Our halls keep goods on pallets that rest on raised stands, and forklifts move them today.
We want a pallet lifting mobile robot: a low driverless vehicle that drives under a pallet, lifts it and carries it to the next stand.

1. Volume and cost: 300 a year, a mid-priced product.
2. Load: 1500 kg on a 1200 x 1000 mm pallet. The load's centre lies up to 650 mm above the pallet's underside and within 100 mm of the pallet's middle.
3. Stands: the opening is 1000 mm wide and the pallet's underside is 600 mm above the floor. Keep at least 20 mm of air when entering and when carrying away. Guides centre the pallet; nets close the stands' sides.
4. After a workshop conversion, the same vehicle must pass under trolleys with 280 mm of clear height.
5. Turning: empty, on the spot within a 1.4 m circle. The pallet must be able to keep or change its heading while the vehicle turns, without limit; half a turn in 6 s.
6. Pace, laden: 1.4 m/s, a stop within 1.3 m on dry concrete, a lift within 6 s.
7. Floor: sealed concrete with joints, and ramps of 4% that are crossed empty. Code labels on the floor mark the routes.
8. Shift: 8 hours, 12 trips an hour, 60 m out laden and 60 m back empty. Our 48 V charging stations have two contacts 48 mm apart, 100 mm above the floor.
9. Life: 250,000 lifts at full load.
10. Indoors and dry, but goods sometimes leak; liquid must stay off the electrics.
11. Empty mass below 400 kg, for our service hoist. One person must reach battery, fuses and drives without unplugging anything first.
12. Safety to ISO 3691-4, with a stop button at each end and a stop on contact.

The designer's answer:

**What 1500 kg does at 1.28 m**

With the deck up at 629 mm, the load's centre stands 1.28 m above the floor. I estimate the robot at about 300 kg, but a sum piece by piece comes nearer 340, so I size the wheels for 1840 kg, or 18.1 kN. To stop from the drives' full 1.57 m/s in about a metre would take 1.2 m/s²: 1.57² / (2 x 1.2) = 1.03 m. With the load 100 mm forward, that would leave the tail's wheels only just down, which is too near tipping. So the robot keeps to 1.4 m/s and brakes at 0.9 m/s²: 1.4² / (2 x 0.9) = 1.09 m. That takes 1840 x 0.9 = 1.66 kN at the floor, or 0.83 kN from each of two driven wheels. For strength I still reckon with the harder stop of 1.2 m/s². Traction, not motor power, settles the undercarriage.

**A low vehicle with a pedestal**

A tall body could meet the stands directly, but it would never pass under a 280 mm trolley. So the vehicle is 246 mm high when lowered, and a bolted pedestal makes up the rest. With it the deck's top travels from 569 to 629 mm: 31 mm of air going in, 29 mm coming out. The column is 273 x 6 mm pipe. A stop with the load 100 mm forward bends its foot with about 3.2 kN m, which is only 10 MPa; the diameter is there to stand squarely on the turntable and to support the deck. Deck and lifting plate are 12 mm aluminium. In steel the two would weigh nearly 50 kg more and use up most of the hoist's margin.

**Keeping the driven wheels on the floor**

Two driven wheels on one axis, 729 mm apart, steer by their difference in speed and turn the body about its middle. Four castors carry the ends. Six wheels on a rigid frame would leave a driven wheel in the air at a floor joint. Sprung driven wheels lose too: 0.83 kN at a friction of 0.35 needs 2.4 kN on each, so the springs would push with 4.7 kN, and the empty robot weighs about 3.3 kN. It would stand on its springs.

Instead each side has a rocker with one driven wheel and one front castor, and a beam across the tail carries the other two castors on a central pin. The chassis stands on three pins, and traction grows with the load. The rocker pin lies 195 mm ahead of the wheel axis, about midway to the castor, so a centred load puts 2.9 kN on each driven wheel, 3.2 on each front castor and 3.0 on each rear one. At the foot of a 4% ramp the front castor rises 16 mm; the rocker then turns about 1.5° against the chassis, within its 2° of free swing.

On the heavy side a rocker pin carries about 4.3 + 5.9 = 10.2 kN. The wheel pushes 76 mm outside the wall and the castor 43 mm inward of its outer face, so their moments nearly cancel: 4.3 x 76 - 5.9 x 43 = 73 N m. With another 84 N m from braking, the 30 mm pin of 42CrMo4 sees about 42 MPa. Rockers and beam are laser-cut 20 mm S355 with welded castor shelves.

Each wheel has a 1 kW, 3000 rpm servo and a 20:1 planetary reducer nested in the wheel. That gives 60 N m rated and 180 peak. Cruising asks about 18 N m at 2% rolling resistance, and the stop 83. The spring brakes alone hold 4 x 20 = 80 N m. The reducer's bearings take 8 kN against 4.7 at worst. The wheel centre is cast in ductile iron and turned, with a polyurethane tyre moulded on.

**Sixty millimetres that end at rest**

Load and lifted parts come to about 16 kN. Four ball screws would have to be kept in step, and the load would hang on a brake for every trip. I use a crank. It turns half a revolution, a connecting rod swings the front cross shaft, two tie rods repeat the swing at the rear, and levers push up four links. Both ends of the stroke are dead centres, so the standing load doesn't turn the motor back.

A 30 mm crank needs 16 kN x 30 mm = 480 N m at mid-stroke. A 750 W servo through 360:1 gives 2.4 x 360 x 0.8 = 690 N m, and half a turn takes 3.6 s plus ramps. Dry, worn bushes would raise the need to an estimated 660, so only 4% is left at the end of life; the torque on worn bushes must be measured before release. The shafts are 50 mm square bar, whose flats set the levers' angles without welding. They run in spherical plain bearings, which forgive the lean of welded walls. The other lift pivots have dry composite bushes, as nobody will grease them for 250,000 lifts.

Links can't hold the frame sideways. Two hardened 40 mm pillars in bushed sleeves do that: the turntable's 1000 N m peak over their 429 mm spacing is 2.3 kN on each.

**A pallet that keeps its heading**

A slewing ring with 126 outside teeth sits on the lift frame, so that the turntable rises with it. Braking with the load 100 mm forward tilts it with 1.5 + 1.8 = 3.3 kN m; the ring takes 5, to be confirmed with the load's weight on it. A 400 W servo, 60:1 and an 18-tooth pinion give 450 N m at 43°/s. The loaded pallet's inertia is 1500 x (1.2² + 1.0²) / 12 = 305 kg m², so it reaches speed in about half a second and turns half round in under 5 s. No cable goes up the pedestal, so nothing limits the turns.

**Plates, skins and leaks**

At 300 a year, cutting programs and jigs pay where casting or pressing tools for a chassis would not. The chassis is laser-cut S355: an 8 mm base plate, 12 mm side walls and 20 mm cross walls, welded. Seats that must line up are cut after welding. The lift's levers, links and rods are laser-cut and finished on the mill; its pins, crank and guide sleeves are turned.

The shell is 3 mm ABS, thermoformed and parted over the wheels. Its flanks lean, so that it leaves the tool. Sheet steel would need many joints for these curves and would screen the antennas. Around the lifting plate runs a gutter that drains into trays on the wheel guards and through hoses to the underside of the base plate.

The tail half draws off straight backward after four screws, with the lift up or down, as the floor of its well passes under the lifting plate; it carries no lead. Behind it stand the 48 V, 40 Ah battery, the fuses, two two-axis drives and the computer. The robot's short peak of 175 A stays under the pack's 200 A. Motor cables are clipped along the floor, with free bows at the rockers and the lift frame. A camera reads the floor labels through a 70 mm hole, and a scanner looks out at each end.

**Building it**

The reducer's mount and the pivot pins go into the open chassis first, followed by cross shafts, guides and lift gearmotor, then rockers, beam and wheels. The lift frame is built on the bench with its turntable drive, lowered onto the guides and joined to its links. The remaining electrics, bands, pedestal and the two shell halves follow. With the shell off, four eyes on the side walls take the hoist.

**Against the brief**

- Load: 1500 kg carried by calculation, in one case narrowly. Stopping at 1.2 m/s² with the load 100 mm aside would bring a front castor to its 600 kg rating; if part of that offset is forward, about 2% past it. The stop at 0.9 m/s² takes a quarter off the 1.4 kN that braking would add there: 6.0 - 0.35 = 5.65 kN. That is only 4% under the 5.9 allowed, so the castor's load must be measured in such a stop.
- Stands: met going in, 884 mm wide over the front contact edge, with 31 mm of air. Carrying away leaves 29 mm at the deck; how much of the 29 mm an off-centre load tilts away at the pallet's edge is to be tested. The inertial unit stops the robot only at a lean of 1°, which costs 600 x tan 1° = 10 mm at that edge and leaves under 20, so it must act sooner.
- Trolleys: met. Without the pedestal the lifting plate needs six shorter bolts, M12 x 25, which must still go on the parts list; the two dowels stand highest, at 248 mm.
- Turning: met, 1.21 m over the front contact edge; half a turn in under 5 s.
- Speed: met, 1.4 m/s laden; the drives could reach 1.57. Lift: met with new bushes, 3.6 s plus ramps against 6 s.
- Stop: 1.09 m by calculation. The spring brakes alone give 1600 / 1840 = 0.87 m/s², or 1.13 m. With the load 100 mm aside the lighter wheel asks a friction of 0.83 / 1.96 = 0.42, where a stop at 1.2 m/s² would ask 0.54; with it 100 mm forward each rear castor keeps about 0.4 kN. Of the 1.3 m allowed, at least 0.17 m, or 0.12 s, is left for scanners and brakes to react. To be tested.
- Ramps: met for swing. At the foot the floor under the nose rises 23 mm and the nose 13, so about 10 of its 20 mm remain: met too. At the rockers' stops only 3 mm of the nose's 20 mm clearance remain.
- Shift: about 190 W on average, or 1.5 kWh from 1.9. To be tested.
- Charging: met, contacts at 100 mm height and 48 mm pitch.
- Life and leaks: to be tested, life over 250,000 full lifts once the fatigue of the lift's parts is worked out. Without the pedestal the lifting plate's 240 mm bore lies open above the camera; it needs a cover, which isn't in the model yet.
- Mass: met, 300 to 340 kg estimated. Access: met, though with the lift down only 4 mm of air lie between the plate and the well's floor.
- ISO 3691-4: missed so far. Both stop buttons and the contact edges are there, but the compact scanners carry no safety rating and don't see the flanks. Safety-rated scanners at two opposite corners must replace them and cover all sides; they cost more, and their room has to be worked out. A 48 mm gap stays open under the raised plate, so I allow lowering only at a standstill inside a netted stand; the new scanners must also block it while anyone is within reach. The castor close behind the front stop button leaves no room to sink it, and it would stand about 12 mm proud of a contact edge as shallow as the rear one, which is 9 mm deep. So the front edge is 30 mm deep and reaches 9 mm past the button; it switches within 6 mm, and is then still 3 mm ahead. Even from 0.3 m/s the robot then runs on 0.3² / (2 x 0.9) = 0.05 m, so a post still reaches the button after the edge has switched. A steel stay behind the button takes that blow, and any that comes in above the edge. A person would be struck too, as neither edge, 30 mm deep in front and 9 at the rear, can give way by 50 mm: both must become deeper, or the robot slower wherever the scanners don't stop it first.
- Cost: not costed; the parts must be priced for 300 a year and the sum agreed with you before release.

The model that follows still has the old scanners. I won't release the robot to you until they are replaced, the new ones, both contact edges, the laden stop and the lift's torque on worn bushes are tested, and the cost is agreed.

design.py (build123d, millimetres) builds the pieces and their assembly, and ends with product, the parts list, where each made piece names the folder of its shop programs. Its other words: bodies: what moves as one, the first standing still; joins: how the copies of a body hold; joints: a tree, each at 0 in the pose drawn; stops: copies that meet at the end of a range; loops: pins that close a linkage; couples: gears, screws, belts and cables; rolls: how it runs on the floor; cables: drawn only; order: each copy with the way it comes from, and how far; show: about six seconds of the product at work; along: threaded on before the wire is fixed; bends: pressed aside as the other moves; carries: the load of its use; yearly: how many are made in a year; spec: the ratings, loads, sizes and flows of such a product; drives: what moves each axis; tools: tool points with their payload. Part 1 of 6:

FILE: design.py
"""Under-ride pallet lifting robot, 1500 kg, with pedestal. The nose points to -y, its left side is +x. Drawn with the lift up."""

import functools
import math
from bisect import bisect

from build123d import *


def sin(degrees):
    return math.sin(math.radians(degrees))


def cos(degrees):
    return math.cos(math.radians(degrees))


def tan(degrees):
    return math.tan(math.radians(degrees))


def circle_of(diameter, count, start=0):
    return [(diameter / 2 * cos(start + 360 * k / count), diameter / 2 * sin(start + 360 * k / count)) for k in range(count)]


def corners_of(across, along, centre=(0, 0)):
    return [(centre[0] + i * across / 2, centre[1] + j * along / 2) for i in (1, -1) for j in (1, -1)]


def by_bearing(bearing, radius):
    """A place in plan, by its angle from the nose toward the left side."""
    return radius * sin(bearing), -radius * cos(bearing)


SIDES = (1, -1)  # left, right
UP, DOWN, LEFT, RIGHT, FORE, AFT = (0, 0, 1), (0, 0, -1), (1, 0, 0), (-1, 0, 0), (0, -1, 0), (0, 1, 0)
STANDING, HANGING = (Align.CENTER, Align.CENTER, Align.MIN), (Align.CENTER, Align.CENTER, Align.MAX)

# ---- Fits and fasteners
CLEAR = {3: 3.4, 4: 4.5, 5: 5.5, 6: 6.6, 8: 9, 10: 11, 12: 13.5, 16: 17.5}  # ISO 273, medium
PITCH = {3: 0.5, 4: 0.7, 5: 0.8, 6: 1, 8: 1.25, 10: 1.5, 12: 1.75, 16: 2}
CAP_HEAD = {3: 5.5, 4: 7, 5: 8.5, 6: 10, 8: 13, 10: 16, 12: 18, 16: 24}  # ISO 4762
KEY_SIZE = {3: 2.5, 4: 3, 5: 4, 6: 5, 8: 6, 10: 8, 12: 10, 16: 14}
SUNK_HEAD = 2.24  # ISO 10642: head over thread
LEAD_IN, RUNNING, PRESSED, SPIGOT_PLAY, WELD_PLAY, END_PLAY = 0.5, 0.04, 0.05, 0.04, 0.3, 0.2
SIDE_PLAY, SHAFT_PLAY, WELD_LEG = 0.5, 0.8, 6  # each side of a link, each end of a cross shaft between the welded walls
RETAINED = 0.02  # play of a slip fit that is set with retaining compound
EDGE_BREAK = 0.3  # the cut edges of plates that a hand meets are broken by so much
COVER_HOLE = CLEAR[6]  # for M5: shell and bands are long, and grow with heat
BUSH = {20: (23, 30, 1.5), 30: (34, 42, 2), 40: (44, 53, 2), 50: (55, 65, 2.5)}  # ISO 3547, by bore: seat, flange, wall
CIRCLIP = {20: (19, 4, 2.6, 1.2), 30: (28.6, 5, 3.5, 1.5)}  # DIN 471, by shaft: groove, lug, back, thickness
GROOVE_PLAY, PIN_TIP = 0.1, 3
FIXTURE_HOLE = 7  # holds large plates down on the mill

# ---- Body: a circle about the middle, two flats, round corners
BODY_R, HALF_W, CORNER_R, FLOOR_GAP = 575, 410, 140, 20
CORNER_X = HALF_W - CORNER_R
CORNER_AT = math.degrees(math.asin(CORNER_X / (BODY_R - CORNER_R)))
CORNER_Y = (BODY_R - CORNER_R) * cos(CORNER_AT)
BAND_T, BAND_TOP, BAND_SCREW_Z, BAND_SCREW_YS, NOSE_SCREW_Z = 3, 72, 39, (125, 268), 49
BAND_HOLE = 8  # for a contact edge's lead
NOTCH_AT, NOTCH_Z, NOTCH_R = (24.3, 37.5), 52, 18  # where the fascia's tabs dip into the band
NOTCH_W = 2 * BODY_R * sin((NOTCH_AT[1] - NOTCH_AT[0]) / 2)
EDGE_CAP, EDGE_CAP_OVER, EDGE_END_Y, EDGE_LEAD_Z = (32, 30), 2, 302, 44  # the end caps stand a little over their edge
FRONT_EDGE, REAR_EDGE = (2, 20, 30), (0, 11, 9)  # foot above the band's, height, depth; the front one leads the stop button by 9, and needs 6 to switch
ARCH_R, BROW_LIP, BROW_FLARE, BROW_ROUND = 111, 4, 40, 7  # the arch has a brow where the flank leans away from it

SHELL_T, SHELL_INSET, SHELL_FOOT, SHELL_TOP, WELL_R, CROWN_R, FACE_LEAN, SKIRT_LEAN = 3, 3, 73, 246, 370, 378, 4, 1.5
SEAM = 1  # over the arches: the halves draw off fore and aft under the lifting plate
WELL_FLOOR, GUTTER_R, GUTTER_Z, WELL_DRAFT, WELL_ROUND, DRAIN_X, DRAIN_D = 230, 352, 223, 3, 4, 360, 12  # catches what is spilt
WELL_OPENING = [(219, -218), (219, 266), (-278, 266), (-278, -150), (-222, -218)]  # round the lift frame and its cable
OPENING_R = GUTTER_R - 2 * (WELL_FLOOR - GUTTER_Z)  # the opening's corners end here, so that the gutter's inner bank runs all round
SHELL_ROWS = [  # bearing from the nose; lean below and above the crease; height of crease and shoulder; slope above the shoulder; leg of its round
    (0, FACE_LEAN, FACE_LEAN, 80, 184, 33, 4),
    (14, FACE_LEAN, FACE_LEAN, 80, 184, 33, 4),
    (22, FACE_LEAN, FACE_LEAN, 80, 184, 43, 4),
    (30, FACE_LEAN, FACE_LEAN, 80, 184, 41, 4),
    (40, FACE_LEAN, FACE_LEAN, 80, 184, 48, 4),
    (46, FACE_LEAN, FACE_LEAN, 81, 188, 45, 5),
    (51, SKIRT_LEAN, 6, 89, 198, 39, 8),
    (62, SKIRT_LEAN, 7, 100, 218, 35, 9),
    (75, SKIRT_LEAN, 7, 118, 229, 43, 7),
    (90, SKIRT_LEAN, 7, 134, 233, 45, 6),
    (105, SKIRT_LEAN, 7, 150, 233, 38, 7),
    (120, SKIRT_LEAN, 7, 162, 232, 24, 10),
    (132, SKIRT_LEAN, 7, 174, 231, 20, 12),
    (150, SKIRT_LEAN, 7, 182, 231, 20, 12),  # the tail
    (180, SKIRT_LEAN, 7, 182, 231, 20, 12),
]
SHELL_SCREW_Y, SHELL_SCREW_Z = 312, 82
TAIL_SCREW_AT = 154  # bearing of two more screws, which carry the tail half's overhang
NOSE_WINDOW = [(378, 60), (364, 175)]  # behind the fascia
TAIL_WINDOW, TAIL_SLOT, WINDOW_R = (282, 60, 130), (360, 166, 197), 8  # for the charging contacts and the rear scanner: width, from, to
TAIL_STOP_AT, TAIL_STOP_R, TAIL_STOP_Z, TAIL_STOP_WAY = 143, 552, 110, 60  # sunk, so that the contact edge touches first
BOND = 0.2  # glue line

FASCIA_T, FASCIA_TOP, FASCIA_FOOT_X, FASCIA_TOP_X, TAB_ROOT = 3, 182, 398, 377, 3.2
FASCIA_BOND, FASCIA_LEAN = 0.1, FACE_LEAN - 0.2  # its glue line opens toward the shoulder
SLOT_W, SLOT_Z, SLOT_R = 714, (141, 172), 8
FIELD_AT, FIELD_DEPTH, FIELD_Z, FIELD_FLANK = 29, 9, 86, 35  # the flat field for the controls
FIELD_EDGE = [(-130, -60), (130, -60), (130, 30), (-57, 30), (-130, -22)]  # outward along the fascia, and up from the controls
STOP_U, BUTTON_US, PORT_U, STOP_HOLE, BUTTON_HOLE, PORT_HOLE = 54, (23, 5), -17, 16.2, 12.2, 14.2
LAMP = [(23.9, 560), (38.2, 560), (43.6, 521), (41.4, 524), (35.8, 540), (25.3, 546)]  # bearing and radius of its corners
LAMP_AT, LAMP_CORNER, LENS_PLAY, LENS_RIM, LENS_RIM_T, LENS_BOSS = 31, 2.5, 0.4, 5, 3, 9
LAMP_BOARD, LAMP_BOARD_R, LAMP_BOARD_Z, LAMP_SCREWS = (110, 18), 538, 180, [(-50, 4), (50, 4)]
BOARD_T, BOARD_CORNER, BOARD_HOLE = 1.6, 2, 3.2

# ---- Chassis
BASE_T, WALL_T, CROSS_T, WALL_X, WALL_END, WALL_TOP, CROSS_TOP = 8, 12, 20, 276, 296, 205, 170
BASE_TOP, CROSS_Y = FLOOR_GAP + BASE_T, WALL_END - CROSS_T
WHEEL_NOTCH, CASTOR_HOLE, CAMERA_HOLE, MOTOR_HOLE, DRAIN_Y = 176, 156, 70, 122, 148
SHACKLE_HOLE, SHACKLE_R, HORN_W = 20, 20, 90  # a lifting eye at each end of the side walls, and a horn that the shell rests on
TAB_T, TAB_W, TAB_CROWN = 6, 20, 7
POST_BACK = SHELL_T + TAB_T + 0.1  # from the shell's outside to the back of its posts
POST_H = (SHELL_SCREW_Z - BASE_TOP - POST_BACK * sin(SKIRT_LEAN)) / cos(SKIRT_LEAN)  # along a post's back, from foot to screw
STAY_W, STAY_PRONG, STAY_REACH, STAY_GAP, STAY_AT = 42, 8, 14, 1.2, 9  # uprights that back the front stop button and the fascia
TAIL_STAY_W, TAIL_STAY_SINK = 50, 26
SIDE_CABLE_WAY, CROSS_WINDOW = (230, 52, 70, 30), (-55, 115, 110, 60)  # middle, length, height
GROMMET_T, GROMMET_LIP, VENT = 2, 4, 8
FLOOR_CLIPS = [(98, 100), (-82, 100), (-132, 100), (-230, 180)]  # the screws of the cable clips: left, right, lift and turn motor
FRONT_CLIP_X, REAR_CLIP_XS, LOOP_CLIP, EDGE_THREAD = -46, (40, -40), (-144, 150), 10
DUCT_T, DUCT_YS, DUCT_W, DUCT_FLOOR, DUCT_LIP, DUCT_SCREWS = 1.5, (-164, 62), 39, 203, 15, [(-140, 192), (40, 192)]
CROSS_FIXTURE = [(-255, 55), (255, 55)]
EARTH_AT, EARTH_WIRE, EARTH_SLOPE, EARTH_DRAG = (180, 0), 3, 45, 30  # drag wire against static charge, on the wheels' axis and beside the floor codes
EARTH_EYE, EARTH_T, EARTH_BARREL, EARTH_BARREL_L, EARTH_L = 10, 1, 5, 8, 16  # its ring terminal

# ---- Drive wheels
WHEEL_R, WHEEL_W, WHEEL_X, RIM_R, RIM_T, TYRE_EDGE = 100, 59, 335, 92.5, 10, 5
WEB_AT, WEB_T, WHEEL_PILOT, WHEEL_POCKET_R = 37, 12, 40, 50
WHEEL_BOLTS = circle_of(68, 8, 22.5)
RING_D, RING_BORE, RING_T, RING_SCREWS, RING_THREAD, WHEEL_ANGLE = 155, 100, 3, circle_of(132, 8), 12, 14
CAP_D, CAP_T = 108, 1.5
GUARD_R, GUARD_T, GUARD_X, GUARD_W, GUARD_FOOT, GUARD_SCREWS = 111, 2, 333, 56, 24, (-12, 16)
DRIP_W, DRIP_WALL, DRIP_SPAN, DRIP_TOP = 44, 2, 32, GUTTER_Z - SHELL_T - 0.5  # a saddle on each guard, under the gutter's drain and seam
HOSE_D, HOSE_BORE, SPOUT_BORE, SPOUT_L, SPOUT_GRIP = 14, 10, 7, 16, 0.4  # from both its ends down through the base plate
SERVO = {80: (70, 90, 19, 35, 5), 60: (50, 70, 14, 30, 4)}  # servo flange, by frame: pilot, bolt circle, shaft, shaft length, screw
PLUG_D, PLUG_L, OUTPUT_THREAD, MOTOR_THREAD, WHEEL_OUTPUT, LIFT_OUTPUT = 20, 14, 17, 13, 94, 106
SERVO_FLANGE, DRIVE_MOTOR_L, LIFT_MOTOR_L, TURN_MOTOR_L = 10, 175, 145, 135
WHEEL_SPIGOT, WHEEL_REDUCER_BACK, WHEEL_REDUCER_FLANGE, WHEEL_REDUCER_BOLTS, WHEEL_RATIO = 100, 44, 10, circle_of(126, 6), 20

# ---- Suspension
# Rated load: 1500 kg with its centre 1.28 m up and within 100 mm of the turntable's axis; the stands' guides centre the pallet.
# The rocker pins lie about midway between drive wheel and castor. In kN, on each:   drive wheel    front castor   rear castor
#   standing, load centred                                                           2.9            3.2            3.0
#   stopping at 1.2 m/s2, to size parts (friction 0.35)                              3.2            4.6            1.3
#   the same, load 100 mm aside (friction 0.54 on the light wheel)                   4.3 and 2.0    5.9 at most    1.3
#   the same, load 100 mm forward                                                    3.8            5.2            just down
#   stopping at 0.9 m/s2, as the robot does; friction 0.27                           3.1            4.2            1.7
#   the same, load 100 mm aside (friction 0.42 on the light wheel)                   4.2 and 2.0    5.6 at most    1.7
#   the same, load 100 mm forward                                                    3.7            4.9            0.4
#   pulling away at 0.5 m/s2, load 100 mm aft                                        2.2            2.0            4.9
#   a curve at 0.4 m/s2, load 100 mm outward                                         4.7 and 1.1    5.2 at most    3.0
# The rockers swing freely for 2 degrees, which the foot of a 5% ramp asks; if the chassis pitches further forward, buffers meet their heels. At the stops the nose has dropped 17 of its 20 mm.
# The end beam is sprung and damped by two preloaded buffers, which resist roll with 0.6 kN m a degree at first, and with 0.74 kN m at the stops.
ROCKER_T, ROCKER_GAP, ROCKER_END_R, ROCKER_BOSS, ROCKER_FREE, ROCKER_SWING, BEAM_SWING = 20, 4, 74, 76, 2, 2.5, 2
ROCKER_X, BEAM_Y = WALL_X + WALL_T + ROCKER_GAP, WALL_END + ROCKER_GAP
PIVOT_Y, PIVOT_Z, PIVOT_D, PIVOT_FLANGE, PIVOT_FLANGE_T, PIVOT_BOLTS = -195, 163, 30, 70, 10, corners_of(30, 42)
PIVOT_FLATS = 48  # the front bearing blocks go in past them
HUB_D, HUB_L, PIVOT_BUSH_L, END_CAP, END_CAP_T, PIVOT_THREAD = 54, 40, 16, 44, 8, 22
BEAM_Z, BEAM_PIN_D, BEAM_PIN_ROOT, BEAM_FLANGE, BEAM_FLANGE_T, BEAM_BOLTS = 100, 50, 2, 110, 14, circle_of(80, 6)
BEAM_HUB_D, BEAM_HUB_L, BEAM_BUSH_L, BEAM_CAP, BEAM_SHIM = 75, 42, 22, 66, 62
SHIM_T = 1  # picked at assembly to suit the wall's thickness
PIVOT_L = WALL_T + HUB_L + 2 * BUSH[PIVOT_D][2] + END_PLAY + SHIM_T
BEAM_PIN_L = CROSS_T + BEAM_HUB_L + 2 * BUSH[BEAM_PIN_D][2] + END_PLAY + SHIM_T
STOP_SCREW, STOP_WASHER_T, ROCKER_STOP, BEAM_STOP = 12, 2.5, (-85, 132), (110, 108)
ROCKER_STOP_HOLE = CAP_HEAD[STOP_SCREW] + 2 * math.dist(ROCKER_STOP, (PIVOT_Y, PIVOT_Z)) * sin(ROCKER_SWING)
BEAM_STOP_HOLE = CAP_HEAD[STOP_SCREW] + 2 * math.dist(BEAM_STOP, (0, BEAM_Z)) * sin(BEAM_SWING)
CASTOR_X, CASTOR_YS, CASTOR_H, CASTOR_D, CASTOR_W, CASTOR_TRAIL, CASTOR_BOLTS = 245, (-395, 375), 105, 75, 74, 25, corners_of(64, 64)
SHELF_T, SHELF_W, SHELF_REACH, SHELF_CLIP = 20, 88, 70, 20  # the front shelf's corner is clipped behind the stop button
SHELF_TOP, SHELF_BACK, NOSE_Y = CASTOR_H + SHELF_T, CASTOR_YS[0] + SHELF_W / 2 + WELD_PLAY, CASTOR_YS[0] - SHELF_W / 2 + SHELF_CLIP
BEAM_SHELF_REACH, RIB_T, RIB_L, RIB_H, RIB_LAND = CASTOR_YS[1] - BEAM_Y - ROCKER_T, 12, 80, 22, 5  # the rear shelves butt on the beam, each with a gusset
BUFFER_D, BUFFER_H, BUFFER_STUD, BUFFER_EDGE, BUFFER_PRELOAD, BUFFER_GAP = 25, 30, 6, 1.5, 1, 19  # its axis stands so far off the wall, clear of the weld
ROCKER_BUFFER, BEAM_BUFFER, BUFFER_TOP = (WALL_X + WALL_T + BUFFER_GAP, 110), (160, WALL_END + BUFFER_GAP), BASE_TOP + BUFFER_H
HEEL_Y, HEEL_Z, HEEL_H = ROCKER_BUFFER[1] + 15, BUFFER_TOP + (ROCKER_BUFFER[1] - PIVOT_Y) * tan(ROCKER_FREE), 24  # the rocker's heel, over its buffer
ROCKER_BELLY, BELLY_SLOPE, HEEL_SLOPE = 100, 34, 40
BELLY_FOOT, HEEL_ROOT = [(s * ROCKER_END_R * sin(slope), WHEEL_R + s * ROCKER_END_R * cos(slope)) for s, slope in ((-1, BELLY_SLOPE), (1, HEEL_SLOPE))]
ROCKER_LINE = [
    BELLY_FOOT, (BELLY_FOOT[0] - (ROCKER_BELLY - BELLY_FOOT[1]) / tan(BELLY_SLOPE), ROCKER_BELLY), (SHELF_BACK, ROCKER_BELLY), (SHELF_BACK, SHELF_TOP), (NOSE_Y, SHELF_TOP), (NOSE_Y, 148),
    (PIVOT_Y, 188), (0, WHEEL_R + ROCKER_END_R), HEEL_ROOT, (HEEL_Y, HEEL_Z + HEEL_H), (HEEL_Y, HEEL_Z), (0, HEEL_Z),
]
# The castors bear 90 mm behind the beam's middle and twist it, so it keeps its depth right out to them: 50 MPa standing, 100 with a castor at its rating.
BEAM_END, BEAM_SEAT_Z = CASTOR_X + SHELF_W / 2 + WELD_LEG + 2, BUFFER_TOP - BUFFER_PRELOAD
BEAM_LINE = [(50, 46), (130, BEAM_SEAT_Z), (182, BEAM_SEAT_Z), (208, 84), (BEAM_END, 84), (BEAM_END, 151), (200, 157)]

# ---- Lift: a crank swings two cross shafts, whose levers push four links
STROKE, LEVER_L, LEVER_T, LEVER_HUB_R, EYE_R, PIN_D, PIN_HEAD, PIN_HEAD_T = 60, 70, 15, 46, 20, 20, 26, 4
SWING = math.degrees(math.asin(STROKE / 2 / LEVER_L))
SHAFT_YS, SHAFT_Z, SHAFT_W, JOURNAL_D, JOURNAL_L = (-220, 100), 90, 50, 30, 22  # bright square bar, EN 10278: its flats phase the levers, and nothing is welded to it
LEVER_SQUARE = SHAFT_W + 0.1  # bar and square each stray by 0.04; the load always bears on the same flanks
RELIEF_D, RELIEF_PITCH, SET_SCREW, SET_SCREW_L, SET_SEAT = 8, 45, 6, 20, (6.2, 1)  # the corners of a lever's square; its set screw stands in a seat
# The shafts run in spherical plain bearings, which take up the welded walls' lean and the shafts' own bow; the blocks stand on dowels that are reamed in line after welding.
BALL_SEAT, BALL_D, BALL_W, BALL_RACE_W = 47, 40.7, 22, 18  # GE 30, ISO 12240-1: outside, sphere, widths of the inner and the outer ring
BLOCK_W, BLOCK_TOP, BLOCK_T, BLOCK_SHOULDER, BLOCK_BORE = 72, 126, 20, 3, 42
BALL_HOUSING = BALL_SEAT - 0.02  # M7; the shaft's shoulders shut both bearings in against those of the blocks
BLOCK_BOLTS, BLOCK_DOWELS = corners_of(48, 64, (0, -9)), [(s * 26, -19) for s in SIDES]
BALL_AT = BLOCK_SHOULDER + BALL_RACE_W / 2  # from the wall
SHOULDER_X = WALL_X - BALL_AT - BALL_W / 2 - SHAFT_PLAY
LIFT_LEVER_X, TIE_LEVER_X, LINK_L, TIE_W, TIE_RISE = 178, 217, 90, 24, 26
LINK_BUSH_L = LEVER_T + BUSH[PIN_D][2]
LINK_OUT = LEVER_T + SIDE_PLAY + LINK_BUSH_L  # from a lever's inner face to its link's outer one
TIE_L, TIE_ANGLE = SHAFT_YS[1] - SHAFT_YS[0], 90 + SWING
LINK_FEET = [(y + LEVER_L * cos(SWING), SHAFT_Z + STROKE / 2) for y in SHAFT_YS]
LINK_HEADS = [(y, z + LINK_L) for y, z in LINK_FEET]
TIE_PINS = [(y + LEVER_L * cos(TIE_ANGLE), SHAFT_Z + LEVER_L * sin(TIE_ANGLE)) for y in SHAFT_YS]
ROD_L, ROD_T, ROD_SLOPE, ROD_EYE_R, CRANK_PIN_D, CRANK_R = 150, 20, 15, 26, 30, STROKE / 2
DRIVE_ANGLE = 90 + ROD_SLOPE + SWING
ROD_PIN = (SHAFT_YS[0] + LEVER_L * cos(DRIVE_ANGLE), SHAFT_Z + LEVER_L * sin(DRIVE_ANGLE))
CRANK_AXIS, CRANK_PIN = [(ROD_PIN[0] - far * cos(ROD_SLOPE), ROD_PIN[1] - far * sin(ROD_SLOPE)) for far in (ROD_L - CRANK_R, ROD_L)]
MOUNT_X, MOUNT_T, MOUNT_R, LIFT_SPIGOT, LIFT_REDUCER_BOLTS = 62, 20, 85, 126, circle_of(144, 8, 22.5)
MOUNT_SCREW_ZS, MOUNT_FOOT_YS, MOUNT_DOWEL_Y, MOUNT_THREADS, MOUNT_HEEL = (48, 68, 157), (-330, -428), -450, {10: 17, 8: 14}, 8
LIFT_REDUCER_BACK, LIFT_REDUCER_FLANGE, LIFT_REDUCER_FACE, LIFT_RATIO = 82, 12, 31, 360
CRANK_X, CRANK_D, CRANK_T, CRANK_PILOT, CRANK_BOLTS, CRANK_SINK = MOUNT_X + LIFT_REDUCER_FACE, 100, 20, 24, circle_of(76, 6)[1:], (14, 9)
CRANK_COLLAR, CRANK_COLLAR_T, CRANK_PIN_ROOT, CRANK_PILOT_L, CRANK_DOWELS = 38, 1.5, 0.8, 7, circle_of(76, 2, 90)
CRANK_DOWEL_L = 30  # ISO 2338 h8, in H7 holes that are reamed through crank and reducer's flange together, once the crank is screwed down on its pilot
ROD_X, ROD_SIDE_PLAY = CRANK_X + CRANK_T + CRANK_COLLAR_T + 2 * SIDE_PLAY, 2 * SIDE_PLAY
CRANK_GROOVE = ROD_X + ROD_T + SIDE_PLAY - CRANK_X
CRANK_L = CRANK_GROOVE + CIRCLIP[CRANK_PIN_D][3] + GROOVE_PLAY + PIN_TIP
DRIVE_LEVER_XS = (ROD_X - ROD_SIDE_PLAY - LEVER_T, ROD_X + ROD_T + ROD_SIDE_PLAY)
ROD_SLOT, ROD_SLOT_R = (90, 160, 92), 30  # in the front wall: from, to, floor; the wall under it is twisted at every lift, so the floor is high and well rounded
HOOD_T, HOOD_XS, HOOD_YS, HOOD_TOP, HOOD_FEET = 2, (85, 146, 167), (-446, -299), 184, [(159, -425), (159, -325)]  # over the crank: lip, inner face, toe
PILLARS, PILLAR_D, PILLAR_L, PILLAR_SUNK, PILLAR_THREAD = [(143, 169), (-143, -151)], 40, 126, 6, 24  # ground shafting, h6 in an H7 seat
GUIDE_D, GUIDE_L, GUIDE_BORE, GUIDE_FLANGE, GUIDE_FLANGE_T, GUIDE_BOLTS, GUIDE_BUSH_L = 54, 123, 42, 92, 9, circle_of(76, 4, 45), 26
GUIDE_PILOT, GUIDE_PILOT_L, GUIDE_SPOT, GUIDE_SPOT_DEPTH = 52, 3, 94, 0.5  # both seats are cut in one set-up of the welded chassis
SWITCH_YS, SWITCH_ZS, SWITCH, SWITCH_Z = [SHAFT_YS[1] + s * STROKE / 2 for s in (-1, 1)], (178, 193), (18, 58, 20), 171
SWITCH_SCREWS = [(y, z) for y in SWITCH_YS for z in SWITCH_ZS]
REST_POSTS, REST_D, REST_THREAD, REST_SET = [(-140, 160), (150, -145)], 25, 16, 15

# ---- Lift frame and turntable
PLATE_D, PLATE_T, PLATE_TOP, PLATE_BORE, PLATE_RECESS, TABLE_ANGLE = 730, 12, 306, 240, 6, 7
SLEW_H, SLEW_STEP, SLEW_BORE, SLEW_RACE, SLEW_RACE_H, SLEW_SEAT, SLEW_PLAY, SLEW_BOLTS = 32, 8, 240, 296, 34, 2, 0.2, circle_of(266, 8, 22.5)
FRAME_T, FRAME_W, FRAME_YS, FRAME_BORE, FRAME_CORNER = 15, 422, (-198, 256), 232, 8
SLEW_Z = PLATE_TOP - PLATE_T - SLEW_H - SLEW_STEP
FRAME_TOP = SLEW_Z + SLEW_SEAT
FRAME_Z, FRAME_L, FRAME_MID = FRAME_TOP - FRAME_T, FRAME_YS[1] - FRAME_YS[0], sum(FRAME_YS) / 2
FRAME_FIXTURE = corners_of(340, 230)
LUG_DROP, REST_L = FRAME_Z - LINK_HEADS[0][1], FRAME_Z - STROKE - REST_SET - BASE_TOP
LUG_T, LUG_FOOT, LUG_LAND, LUG_SCREWS, LUG_THREAD = 20, 60, 10, (-18, 18), 13
SKIRT_T, SKIRT_H, SKIRT_BEND, SKIRT_GAP, SKIRT_SCREWS, SKIRT_THREAD = 2, 49, 3, 7, (-120, 120), 12
HOME_X, JUNCTION_Y, HOME_SCREWS, HOME_SIZE = 186, 224, (-12, 12), (40, 49, 12)
MODULE, RING_TEETH, PINION_TEETH, BACKLASH = 3, 126, 18, 0.2
# The turntable's peak puts 143 N m and 5.6 kN on the pinion: 125 MPa in the reducer's shaft, and 190 on the key's flanks. The end screw clamps the hub to the shaft's shoulder.
PINION_Y, PINION_W, PINION_BORE, PINION_SINK, PINION_KEY = MODULE * (RING_TEETH + PINION_TEETH) / 2, 30, 25, (33, 9), (8, 7, 28)  # key DIN 6885 A, tight in both seats
KEYSEAT, KEYWAY, PINION_THREAD, PINION_WASHER = 4, 3.3, 22, (10.5, 30, 2.5)
PINION_Z, PINION_HUB, PINION_HUB_L = SLEW_Z + SLEW_STEP, 44, 11
TURN_BODY, TURN_FLANGE, TURN_FLANGE_T, TURN_SPIGOT, TURN_BOLTS, TURN_INPUT, TURN_RATIO = 80, 144, 12, 60, corners_of(126, 56), (55, 68), 60

# ---- Pedestal
COLUMN_D, COLUMN_WALL, FLANGE_D, FLANGE_T, FLANGE_BORE = 273, 6, 380, 8, 245  # pipe EN 10220
GUSSETS, GUSSET_H, GUSSET_W, GUSSET_T, GUSSET_LAND = 6, 78, 50, 8, 6
DOWEL_ANGLE = 15
PEDESTAL_BOLTS, DOWELS, DOWEL_D, DOWEL_L = circle_of(330, 6, 30), circle_of(330, 2, DOWEL_ANGLE), 10, 24
DOWEL_SLOT = 12  # the first dowel places plate and pedestal; the second only clocks them, in a slot that points at the first
DECK_TOP, DECK_T, PAD_T, PAD_BORE = 629, 12, 3, 380
FOOT_Z, DECK_Z = PLATE_TOP - PLATE_RECESS, DECK_TOP - PAD_T - DECK_T
COLUMN_L = DECK_Z - FOOT_Z - 2 * FLANGE_T

# ---- Electrics
BATTERY, BATTERY_Y, BATTERY_BOLTS, BATTERY_FOOT = (320, 156, 190), 433, corners_of(300, 172), 20
SERVO_DRIVE, DRIVE_AT, DRIVE_SCREWS = (100, 130, 32), (224, 405), corners_of(62, 142)  # in the tail's corners
DRIVE_TRAY, DRIVE_TRAY_AT, DRIVE_TRAY_SCREWS = (100, 208), (224, 380), [(x, -94) for x in (-40, 40)]
EAR_T, SOCKET_H, POWER_SOCKET, POWER_PLUG = 4, 6, 18, (22, 40)
CONVERTER, CONVERTER_AT, CONVERTER_SCREWS = (70, 98, 38), (356, 224), [(0, -56), (0, 56)]
RESISTOR, RESISTOR_AT, RESISTOR_SCREWS = (120, 60, 26), (-5, 174), [(-67, 0), (67, 0)]
LOOM_SOCKET, LOOM_SOCKET_AT, LOOM_SOCKET_SCREWS, LOOM_BLOCK = (44, 56, 30), (-362, -192), [(-29, 0), (29, 0)], (40, 28, 14)
TRAY, TRAY_T, TRAY_AT, TRAY_SCREWS = (150, 130), 5, (215, 139), corners_of(126, 106)
COMPUTER, COMPUTER_AT, COMPUTER_SCREWS = (116, 66, 46), (0, 30), corners_of(130, 24)
SAFETY, SAFETY_AT, SAFETY_SCREWS = (116, 50, 46), (0, -35), [(-65, 0), (65, 0)]
FUSE, FUSE_AT, FUSE_SCREWS = (90, 30, 28), (0, 49), [(-52, 0), (52, 0)]
CONTACTOR, CONTACTOR_AT, CONTACTOR_SCREWS = (54, 54, 48), (-28, -22), [(0, -34), (0, 34)]
PRECHARGE, PRECHARGE_AT, PRECHARGE_SCREWS = (20, 54, 30), (12, -22), [(0, -34), (0, 34)]
MINUS_BLOCK, MINUS_BLOCK_AT, MINUS_BLOCK_SCREWS = (30, 54, 30), (40, -22), [(0, -34), (0, 34)]
BOARD, BOARD_AT, BOARD_SCREWS, BOARD_LIFT = (120, 70), (-205, 132), corners_of(110, 60), 10
BOARD_HEADERS, LAMP_HEADER_Y = [(x, 25) for x in (-38, -8, 38)], 5  # supply and CAN, the shell's loom, sounder
SOUNDER, SOUNDER_AT, SOUNDER_SCREWS = (44, 44, 36), (0, -530), [(-29, 0), (29, 0)]
BRACKET_T, BRACKET_BEND = 3, 3
CAMERA, CAMERA_TOP, CAMERA_LEG, CAMERA_BRACKET_W, CAMERA_FOOT, CAMERA_SCREWS, CAMERA_FEET = (56, 56, 42), 150, 42, 60, 26, corners_of(40, 40), [(-18, 59), (18, 59)]
SCANNER_Y, SCANNER_Z, SCANNER_SCREWS = -538, 110, [(-20, 12), (20, 12)]  # scan plane at 158
STAND_W, STAND_Y, STAND_TOE, STAND_HEEL, STAND_SCREWS, BAFFLE_SCREWS = 70, -492, -562, -464, [(-20, -475), (20, -475)], [(-20, 80), (20, 80)]
BAFFLE_T, BAFFLE_ZS, BAFFLE_TAB, BAFFLE_FLAT, BAFFLE_WING, BAFFLE_ANGLE = 2, (126, 174), (60, 70), 100, 305, 10
PANEL_W, PANEL_Y, PANEL_TOP, PANEL_FOOT, PANEL_SCREWS = 276, 548, 126, 27, [(-72, 531), (72, 531)]
REAR_SCANNER_Z, PANEL_TONGUE = 135, 30  # the rear scanner stands on a tongue of the battery cover; scan plane at 183
CHARGER, CHARGER_Z, CHARGER_SCREWS, CHARGER_HOLE = (130, 50, 14), 100, [(-55, 0), (55, 0)], 24
SWITCH_XS, RESCUE_X, PANEL_ROW_Z = (-100, 90), 118, 112  # main switch and brake release; socket for a rescue supply
CHARGE_PAD, CHARGE_PADS, CHARGE_PAD_SUNK = (36, 36, 6), [(-24, 0), (24, 0)], 4


# ================================================================ Sketches and skins
def half_section(points):
    """Half the section of a round piece, from (radius, z) points, to revolve about z."""
    with BuildSketch(Plane.XZ) as section:
        Polygon(*points, align=None)
    return section.sketch


@functools.cache
def tapped_hole(size, depth):
    """What a blind thread takes away, down from z = 0, with its pilot and the drill's point."""
    core, floor = (size - PITCH[size]) / 2, depth + 3 * PITCH[size]
    with BuildPart(mode=Mode.PRIVATE) as hole:
        revolve(half_section([(0, 0), (size / 2, 0), (size / 2, -depth), (core, -depth), (core, -floor), (0, -floor - core * tan(20))]), Axis.Z)
    return hole.part


def blind_seat(size, depth):
    """What a flat seat with a lead-in takes away, down from z = 0."""
    with BuildPart(mode=Mode.PRIVATE) as seat:
        revolve(half_section([(0, 0), (size / 2 + LEAD_IN, 0), (size / 2, -LEAD_IN), (size / 2, -depth), (0, -depth)]), Axis.Z)
    return seat.part


def body_outline(inset):
    with BuildSketch() as outline:
        Circle(BODY_R - inset)
        Rectangle(2 * (HALF_W - inset), 3 * BODY_R, mode=Mode.INTERSECT)
        fillet(outline.vertices().filter_by(lambda v: abs(v.Y) > 1), CORNER_R - inset)
    return outline.sketch


def eyes(length, first, second):
    """A lever's outline: two round ends, length apart along x, and their tangents."""
    lean = math.degrees(math.asin((first - second) / length))
    with BuildSketch() as outline:
        Circle(first)
        with Locations((length, 0)):
            Circle(second)
        Polygon(*[(x + r * sin(lean), s * r * cos(lean)) for x, r, s in ((0, first, -1), (length, second, -1), (length, second, 1), (0, first, 1))], align=None)
    return outline.sketch


def bent_strip(points, thickness, radius):
    """The section of a bent sheet, from the corners of its middle line; radius is the inside one."""
    ways = [(Vector(q) - Vector(p)).normalized() for p, q in zip(points, points[1:])]
    across = [Vector(-w.Y, w.X) for w in ways]
    mitres = [across[0], *((a + b) / (1 + a.dot(b)) for a, b in zip(across, across[1:])), across[-1]]
    faces = {s: [Vector(p) + m * (s * thickness / 2) for p, m in zip(points, mitres)] for s in SIDES}
    with BuildSketch() as strip:
        Polygon(*faces[-1], *faces[1][::-1], align=None)
        for s in SIDES:
            for corner, a, b in zip(faces[s][1:-1], ways, ways[1:]):
                fillet(strip.vertices().sort_by_distance(corner)[0], radius if s * a.cross(b).Z > 0 else radius + thickness)
    return strip.sketch


def gear_outline(teeth):
    """Involute teeth at 20 degrees, one of them on +x."""
    pitch = MODULE * teeth / 2
    base, tip, root = pitch * cos(20), pitch + MODULE, pitch - 1.25 * MODULE
    involute = lambda r: math.degrees(math.tan(a := math.acos(min(base / r, 1))) - a)
    half = lambda r: 90 / teeth - math.degrees(BACKLASH / 2 / pitch) + involute(pitch) - involute(r)
    at = lambda r, a: (r * cos(a), r * sin(a))
    low, edges = max(base, root), []
    for middle in (360 * k / teeth for k in range(teeth)):
        for s in SIDES:
            edges.append(Edge.make_three_point_arc(*[at(r, middle + s * half(r)) for r in (low, (low + tip) / 2, tip)]))
            if low > root:
                edges.append(Edge.make_line(at(root, middle + s * half(low)), at(low, middle + s * half(low))))
        edges.append(Edge.make_three_point_arc(*[at(tip, middle + s * half(tip)) for s in (-1, 0, 1)]))
        edges.append(Edge.make_three_point_arc(*[at(root, a) for a in (middle + half(low), middle + 180 / teeth, middle + 360 / teeth - half(low))]))
    return Face(Wire.combine(edges, tol=1e-6)[0])


def reach(bearing, inset):
    """Distance from the middle to the body's outline, drawn in by inset, at that bearing."""
    a, hub = min(abs(bearing), abs(180 - abs(bearing))), BODY_R - CORNER_R
    if a <= CORNER_AT:
        return BODY_R - inset
    if (HALF_W - inset) * cos(a) <= CORNER_Y * sin(a):
        return (HALF_W - inset) / sin(a)
    return hub * cos(a - CORNER_AT) + math.sqrt((CORNER_R - inset) ** 2 - (hub * sin(a - CORNER_AT)) ** 2)


def shell_row(bearing):
    """The shell's row at any bearing, on curves that pass through the given rows and never overshoot them."""
    rows, level = SHELL_ROWS, [0] * len(SHELL_ROWS[0])
    rates = [[(v - u) / (q[0] - p[0]) for u, v in zip(p, q)] for p, q in zip(rows, rows[1:])]
    slopes = [level, *([2 * p * q / (p + q) if p * q > 0 else 0 for p, q in zip(*pair)] for pair in zip(rates, rates[1:])), level]
    k = min(bisect([r[0] for r in rows], bearing), len(rows) - 1) - 1
    h = rows[k + 1][0] - rows[k][0]
    t = (bearing - rows[k][0]) / h
    return [(1 + 2 * t) * (1 - t) ** 2 * u + t * (1 - t) ** 2 * h * p + t * t * (3 - 2 * t) * v + t * t * (t - 1) * h * q for u, v, p, q in zip(rows[k], rows[k + 1], slopes[k], slopes[k + 1])][1:]


def skin_line(bearing, depth, foot):
    """Skirt, flank, shoulder round, hood and top at one bearing, depth under the outer skin."""
    below, above, crease, shoulder, slope, leg = shell_row(bearing)
    at = lambda r, z: Vector(*by_bearing(bearing, r), z)
    wall = lambda z: reach(bearing, SHELL_INSET + depth + (min(z, crease) - SHELL_FOOT) * tan(below) + max(z - crease, 0) * tan(above))
    rise = tan(slope) * (reach(bearing, 10) - reach(bearing, 11))
    knee, top, leg = shoulder - depth * (math.hypot(1, rise) - rise), SHELL_TOP - depth, leg - depth * tan((90 - above - slope) / 2)
    points = [at(wall(z), z) for z in (foot, crease, knee - leg, knee)]
    points += [at(wall(knee) - leg * cos(slope), knee + leg * sin(slope)), at(wall(knee) - (top - knee) / tan(slope), top), at(CROWN_R, top), at(WELL_R - 10, top)]
    return [Edge.make_line(*points[:2]), Edge.make_line(*points[1:3]), Edge.make_bezier(*points[2:5]), Edge.make_bezier(*points[4:7]), Edge.make_line(*points[6:])]


@functools.cache
def skin(outer, inner=None, foot=SHELL_FOOT, span=(0, 180)):
    """The left half of the layer between two depths under the shell's skin; without inner, of a ring of all that lies under the first."""
    sections = []
    for bearing in range(span[0], span[1] + 1, 2):
        front = skin_line(bearing, outer, foot)
        low, high = front[0] @ 0, front[-1] @ 1
        back = skin_line(bearing, inner, foot) if inner else [Edge.make_line((high.X, high.Y, foot), high - Vector(0, 0, 1))]
        sections.append(Wire([*front, Edge.make_line(high, back[-1] @ 1), *back[::-1], Edge.make_line(back[0] @ 0, low)]))
    return Solid.make_loft(sections)


def under_skin(bearing, stretch, part):
    """A place that looks inward from the shell's inside, a glue line off it, so far along one stretch of its section."""
    here, behind, ahead = [skin_line(abs(bearing) + step, SHELL_T + BOND, SHELL_FOOT)[stretch] for step in (0, -0.5, 0.5)]
    along, hand = ahead @ part - behind @ part, lambda v: Vector(math.copysign(1, bearing) * v.X, v.Y, v.Z)
    return Location(Plane(hand(here @ part), hand(along), hand((here % part).cross(along))))


def well(depth, foot=SHELL_FOOT):
    """All that lies under the well's rim, gutter and floor, from depth under their skin."""
    top, low, floor = SHELL_TOP - depth, GUTTER_Z - depth, WELL_FLOOR - depth
    rim, ramp = WELL_R + depth * tan(45 - WELL_DRAFT / 2), GUTTER_R - depth * tan(22.5)
    outer, inner = WELL_ROUND + SHELL_T - depth, WELL_ROUND + depth
    corners = [((rim, top), outer), ((rim - (top - low) * tan(WELL_DRAFT), low), inner), ((ramp, low), inner), ((ramp - floor + low, floor), outer)]
    with BuildPart() as form:
        with BuildSketch(Plane.XZ):
            Polygon((0, foot), (CROWN_R - 1, foot), (CROWN_R - 1, top), *[at for at, _ in corners], (0, floor), align=None)
            for at, radius in corners:
                fillet(vertices().sort_by_distance(at)[0], radius)
        revolve(axis=Axis.Z)
    return form.part


def brow(depth):
    """All that lies under the left arch's brow, from depth under its skin: a cone, whose face carries on the skirt."""
    with BuildPart() as form:
        with BuildSketch(Plane((HALF_W - SHELL_INSET - BOND - depth, 0, SHELL_FOOT), AFT, (cos(SKIRT_LEAN), 0, sin(SKIRT_LEAN)))):
            with Locations((0, WHEEL_R - SHELL_FOOT)):
                Circle(ARCH_R + BROW_LIP - depth * tan(45 - BROW_FLARE / 2))
        extrude(amount=-15, taper=-BROW_FLARE)
        fillet(edges().filter_by(GeomType.CIRCLE).sort_by(SortBy.RADIUS)[0], BROW_ROUND - depth)
        split(bisect_by=Plane.XY.offset(WHEEL_R - depth))
    return form.part


def facing(bearing, radius, z, lean=0):
    """A plane that looks out at that bearing and leans back; its x runs toward greater bearings."""
    return Plane((*by_bearing(bearing, radius), z), (cos(bearing), sin(bearing), 0), (sin(bearing) * cos(lean), -cos(bearing) * cos(lean), sin(lean)))


def lamp_outline(grown=0):
    (start, foot), (end, _), *upper = LAMP
    with BuildSketch() as outline:
        with BuildLine():
            ThreePointArc(*[by_bearing(a, foot) for a in (start, (start + end) / 2, end)])
            Polyline(*[by_bearing(*p) for p in LAMP[1:5]])
            ThreePointArc(by_bearing(*upper[2]), by_bearing((upper[2][0] + upper[3][0]) / 2, (upper[2][1] + upper[3][1]) / 2), by_bearing(*upper[3]))
            Line(by_bearing(*upper[3]), by_bearing(start, foot))
        make_face()
        fillet(outline.vertices(), LAMP_CORNER)
        if grown:
            offset(amount=grown)
    return outline.sketch


def nose_window():
    with BuildSketch() as window:
        Polygon(*NOSE_WINDOW, *[(-x, z) for x, z in NOSE_WINDOW[::-1]], align=None)
        fillet(window.vertices(), WINDOW_R)
    return window.sketch


def tail_opening(width, low, high):
    with BuildSketch() as window:
        with Locations((0, (low + high) / 2)):
            RectangleRounded(width, high - low, WINDOW_R)
    return window.sketch


def well_opening():
    with BuildSketch() as opening:
        Polygon(*WELL_OPENING, align=None)
        Circle(OPENING_R, mode=Mode.INTERSECT)
        fillet(opening.vertices(), WINDOW_R)
    return opening.sketch


def fascia_outline():
    """Seen from the front: slanted ends, two tabs, the scanner's slot."""
    inner, outer = BODY_R * sin(NOTCH_AT[0]) + 1, (BODY_R - BAND_T) * sin(NOTCH_AT[1]) - 1
    with BuildSketch() as outline:
        Polygon((-FASCIA_FOOT_X, SHELL_FOOT), (FASCIA_FOOT_X, SHELL_FOOT), (FASCIA_TOP_X, FASCIA_TOP), (-FASCIA_TOP_X, FASCIA_TOP), align=None)
        fillet(outline.vertices().group_by(Axis.Y)[-1], SLOT_R)
        with Locations(*[(s * (inner + outer) / 2, SHELL_FOOT) for s in SIDES]):
            RectangleRounded(outer - inner, 2 * (SHELL_FOOT - NOTCH_Z - 1), NOTCH_R - 2)
        fillet(outline.vertices().filter_by(lambda v: abs(v.Y - SHELL_FOOT) < 0.01 and abs(v.X) < outer + 1), TAB_ROOT)
        with Locations((0, sum(SLOT_Z) / 2)):
            RectangleRounded(SLOT_W, SLOT_Z[1] - SLOT_Z[0], SLOT_R, mode=Mode.SUBTRACT)
    return outline.sketch


FASCIA_INSET = SHELL_INSET - FASCIA_BOND - FASCIA_T
FIELD_R = BODY_R - FASCIA_INSET - (FIELD_Z - SHELL_FOOT) * tan(FASCIA_LEAN) - FIELD_DEPTH
FIELD = facing(-FIELD_AT, FIELD_R, FIELD_Z, FASCIA_LEAN)
CONTROLS = [(-STOP_U, STOP_HOLE), *[(-u, BUTTON_HOLE) for u in BUTTON_US], (-PORT_U, PORT_HOLE)]
TAIL_STOP, TAIL_STOP_X = facing(TAIL_STOP_AT, TAIL_STOP_R, TAIL_STOP_Z), (BODY_R - SHELL_INSET - SHELL_T) * sin(TAIL_STOP_AT)
SHELL_SEAT_X = HALF_W - SHELL_INSET - (SHELL_SCREW_Z - SHELL_FOOT) * tan(SKIRT_LEAN)
SHELL_SEATS = [Plane((s * SHELL_SEAT_X, y, SHELL_SCREW_Z), (0, s, 0), (s * cos(SKIRT_LEAN), 0, sin(SKIRT_LEAN))) for s in SIDES for y in (-SHELL_SCREW_Y, SHELL_SCREW_Y)]
SHELL_SEATS += [facing(s * TAIL_SCREW_AT, SHELL_SEAT_X - HALF_W + BODY_R, SHELL_SCREW_Z, SKIRT_LEAN) for s in SIDES]


@functools.cache
def fascia_form(depth, low=NOTCH_Z - 10, high=FASCIA_TOP + 10):
    """All that lies behind the fascia's face, from depth under it."""
    with BuildPart() as form:
        with BuildSketch(Plane.XY.offset(low)):
            add(body_outline(FASCIA_INSET + depth + (low - SHELL_FOOT) * tan(FASCIA_LEAN)))
        extrude(amount=high - low, taper=FASCIA_LEAN)
        split(bisect_by=Plane.XZ.offset(CORNER_Y + 10))
        with BuildPart(mode=Mode.PRIVATE) as field:
            with BuildSketch(facing(FIELD_AT, FIELD_R, FIELD_Z, FASCIA_LEAN).offset(-depth)):
                Polygon(*FIELD_EDGE, align=None)
                if depth:
                    offset(amount=depth * tan(FIELD_FLANK / 2), kind=Kind.INTERSECTION)
            extrude(amount=2 * FIELD_DEPTH, taper=FIELD_FLANK - 90)
            mirror(about=Plane.YZ)
        add(field.part, mode=Mode.SUBTRACT)
    return form.part


# ================================================================ Shell, fascia, lamps, bands
@functools.cache
def whole_shell():
    """Both halves, as they are formed together."""
    with BuildPart() as shell:
        add(skin(0, SHELL_T))
        with BuildPart():
            add(brow(0))
            add(skin(SHELL_T / 2, span=(66, 114)), mode=Mode.SUBTRACT)
        add(brow(SHELL_T), mode=Mode.SUBTRACT)
        with Locations((HALF_W, 0, WHEEL_R)):
            Cylinder(ARCH_R, 60, rotation=(0, 90, 0), mode=Mode.SUBTRACT)
        with BuildSketch(Plane.XZ.offset(CORNER_Y)):
            add(nose_window())
        extrude(amount=BODY_R, mode=Mode.SUBTRACT)
        with BuildSketch(Plane.XZ.offset(-CORNER_Y)):
            add([tail_opening(*TAIL_WINDOW), tail_opening(*TAIL_SLOT)])
        extrude(amount=-BODY_R, mode=Mode.SUBTRACT)
        with BuildSketch(Plane.XY.offset(NOSE_WINDOW[1][1] + 2)):
            add(lamp_outline())
        extrude(amount=SHELL_TOP, mode=Mode.SUBTRACT)
        with Locations(*[seat for seat in SHELL_SEATS if seat.origin.X > 0]):
            Cylinder(COVER_HOLE / 2, 4 * SHELL_T, mode=Mode.SUBTRACT)
        mirror(about=Plane.YZ)
        with Locations((0, 0, SHELL_TOP)):
            Cylinder(CROWN_R - 1, 20, mode=Mode.SUBTRACT)
        with BuildPart():
            add(well(0))
            add(well(SHELL_T), mode=Mode.SUBTRACT)
            extrude(well_opening(), SHELL_TOP, UP, mode=Mode.SUBTRACT)
            with Locations(*[(s * DRAIN_X, 0) for s in SIDES]):
                Hole(DRAIN_D / 2)
    return shell.part


def make_shell():
    with BuildPart() as shell:
        add(whole_shell())
        split(bisect_by=Plane.XZ.offset(SEAM / 2))
    return shell.part


def make_tail_shell():
    """The service cover: behind four screws lie battery, fuses, drives and computer, and no lead goes to it"""
    with BuildPart() as shell:
        add(whole_shell())
        split(bisect_by=Plane.ZX.offset(SEAM / 2))
        with BuildSketch(Plane.XZ.offset(-CORNER_Y)):
            with Locations((TAIL_STOP_X, TAIL_STOP_Z)):
                Circle(TAIL_STOP_WAY / 2)
        extrude(amount=-BODY_R, mode=Mode.SUBTRACT)
    return shell.part


def make_fascia():
    with BuildPart() as fascia:
        with BuildSketch(Plane.XZ.offset(CORNER_Y + 20)):
            add(fascia_outline())
        extrude(amount=BODY_R)
        add(fascia_form(0), mode=Mode.INTERSECT)
        add(fascia_form(FASCIA_T), mode=Mode.SUBTRACT)
        for u, hole in CONTROLS:
            with Locations(FIELD * Pos(u, 0)):
                Cylinder(hole / 2, 4 * FASCIA_T, mode=Mode.SUBTRACT)
    return fascia.part

@functools.cache
def make_left_lens():
    """Drawn as if it stood at the nose, with its length along x."""
    span, turn = (18, 50), Rot(0, 0, -LAMP_AT)
    with BuildPart() as lens:
        with BuildSketch(Plane.XY.offset(LAMP_BOARD_Z - 2)):
            add(turn * lamp_outline(-LENS_PLAY))
        extrude(amount=SHELL_TOP)
        add(turn * skin(0, SHELL_T + 1, span=span), mode=Mode.INTERSECT)
        with BuildPart() as rim:
            with BuildSketch(Plane.XY.offset(LAMP_BOARD_Z - 2)):
                add(turn * lamp_outline(LENS_RIM))
                with Locations(*[(x, y - LAMP_BOARD_R) for x, y in LAMP_SCREWS]):
                    Circle(LENS_BOSS)
            extrude(amount=SHELL_TOP)
            add(turn * skin(SHELL_T + BOND, SHELL_T + BOND + LENS_RIM_T, span=span), mode=Mode.INTERSECT)
        with BuildPart() as bosses:
            with Locations(*[(x, y - LAMP_BOARD_R, LAMP_BOARD_Z) for x, y in LAMP_SCREWS]):
                Cylinder(LENS_BOSS / 2, 50, align=STANDING)
            add(turn * skin(SHELL_T + BOND + 0.8, span=span), mode=Mode.INTERSECT)
        with Locations(*[(x, y - LAMP_BOARD_R, LAMP_BOARD_Z) for x, y in LAMP_SCREWS]):
            Cylinder(1.15, 10, align=STANDING, mode=Mode.SUBTRACT)  # pilot for a 2.9 tapping screw
    return lens.part


def make_right_lens():
    with BuildPart() as lens:
        add(mirror(make_left_lens(), about=Plane.YZ, mode=Mode.PRIVATE))
    return lens.part


BAND_SEATS = [Plane((s * HALF_W, -y, BAND_SCREW_Z), (0, s, 0), (s, 0, 0)) for s in SIDES for y in BAND_SCREW_YS] + [facing(0, BODY_R, NOSE_SCREW_Z)]
EDGE_LEAD = (-HALF_W, BAND_HOLE - 2 - EDGE_END_Y - EDGE_CAP[0], EDGE_LEAD_Z)


def make_band(nose):
    """Half the bright band, from arch to arch."""
    with BuildPart() as band:
        with BuildSketch(Plane.XY.offset(FLOOR_GAP)):
            add(body_outline(0))
            add(body_outline(BAND_T), mode=Mode.SUBTRACT)
            split(bisect_by=Plane.XZ)
        extrude(amount=BAND_TOP - FLOOR_GAP)
        with Locations((0, 0, WHEEL_R)):
            Cylinder(ARCH_R, 3 * HALF_W, rotation=(0, 90, 0), mode=Mode.SUBTRACT)
        cut_faces = band.faces().filter_by(lambda f: abs(f.normal_at().Z) > 0.1)
        chamfer(cut_faces.edges().filter_by(lambda e: e.length > 2 * BAND_T), EDGE_BREAK)
        if nose:
            for s in SIDES:
                with BuildSketch(facing(s * sum(NOTCH_AT) / 2, BODY_R, BAND_TOP)):
                    RectangleRounded(NOTCH_W, 2 * (BAND_TOP - NOTCH_Z), NOTCH_R)
                extrude(amount=12, both=True, mode=Mode.SUBTRACT)
            notch_edges = band.edges().filter_by(lambda e: e.center().Y < -CORNER_Y and e.length > 2 * BAND_T)
            chamfer(notch_edges.filter_by_position(Axis.Z, NOTCH_Z - EDGE_BREAK, NOTCH_Z + NOTCH_R), EDGE_BREAK)
        with Locations(*BAND_SEATS):
            Cylinder(COVER_HOLE / 2, 4 * BAND_T, mode=Mode.SUBTRACT)
        with Locations(*[(s * EDGE_LEAD[0], *EDGE_LEAD[1:]) for s in SIDES]):
            Cylinder(BAND_HOLE / 2, 4 * BAND_T, rotation=(0, 90, 0), mode=Mode.SUBTRACT)
    return band.part


def make_front_band():
    return make_band(True)


def make_rear_band():
    return make_band(False)


# ================================================================ Chassis
def shifted(points, centre):
    return [(centre[0] + x, centre[1] + y) for x, y in points]


CASTORS = [(s * CASTOR_X, y) for y in CASTOR_YS for s in SIDES]
BUFFERS = [(s * x, y) for x, y in (ROCKER_BUFFER, BEAM_BUFFER) for s in SIDES]
GUARD_FEET = [(s * (GUARD_X + GUARD_W / 2 + x), e * (GUARD_R + GUARD_T + GUARD_FOOT - 9)) for s in SIDES for e in SIDES for x in GUARD_SCREWS]
UNIT_FEET = shifted(CONVERTER_SCREWS, CONVERTER_AT) + shifted(RESISTOR_SCREWS, RESISTOR_AT) + shifted(SOUNDER_SCREWS, SOUNDER_AT) + shifted(LOOM_SOCKET_SCREWS, LOOM_SOCKET_AT)
GUIDE_FEET = [p for at in PILLARS for p in shifted(GUIDE_BOLTS, at)]
BATTERY_FEET = shifted(BATTERY_BOLTS, (0, BATTERY_Y))
BRACKET_FEET = CAMERA_FEET + STAND_SCREWS + PANEL_SCREWS
BASE_THREADS = [(4, UNIT_FEET + HOOD_FEET + FLOOR_CLIPS), (5, GUARD_FEET + BRACKET_FEET + [EARTH_AT]), (6, BATTERY_FEET + BUFFERS), (8, GUIDE_FEET)]
MOUNT_MID = MOUNT_X + MOUNT_T / 2
MOUNT_FEET, MOUNT_DOWEL = [(MOUNT_MID, y) for y in MOUNT_FOOT_YS], (MOUNT_MID, MOUNT_DOWEL_Y)
DRIVE_TRAY_FEET = [x for s in SIDES for x, _ in shifted(DRIVE_TRAY_SCREWS, (s * DRIVE_TRAY_AT[0], 0))]


def base_outline():
    """With the openings for wheels, castors and camera."""
    with BuildSketch() as outline:
        add(body_outline(BAND_T + BOND))
        with Locations(*[(s * HALF_W, 0) for s in SIDES]):
            RectangleRounded(2 * (HALF_W - ROCKER_X + 2), WHEEL_NOTCH, 30, mode=Mode.SUBTRACT)
        with Locations(*CASTORS):
            Circle(CASTOR_HOLE / 2, mode=Mode.SUBTRACT)
        Circle(CAMERA_HOLE / 2, mode=Mode.SUBTRACT)
    return outline.sketch
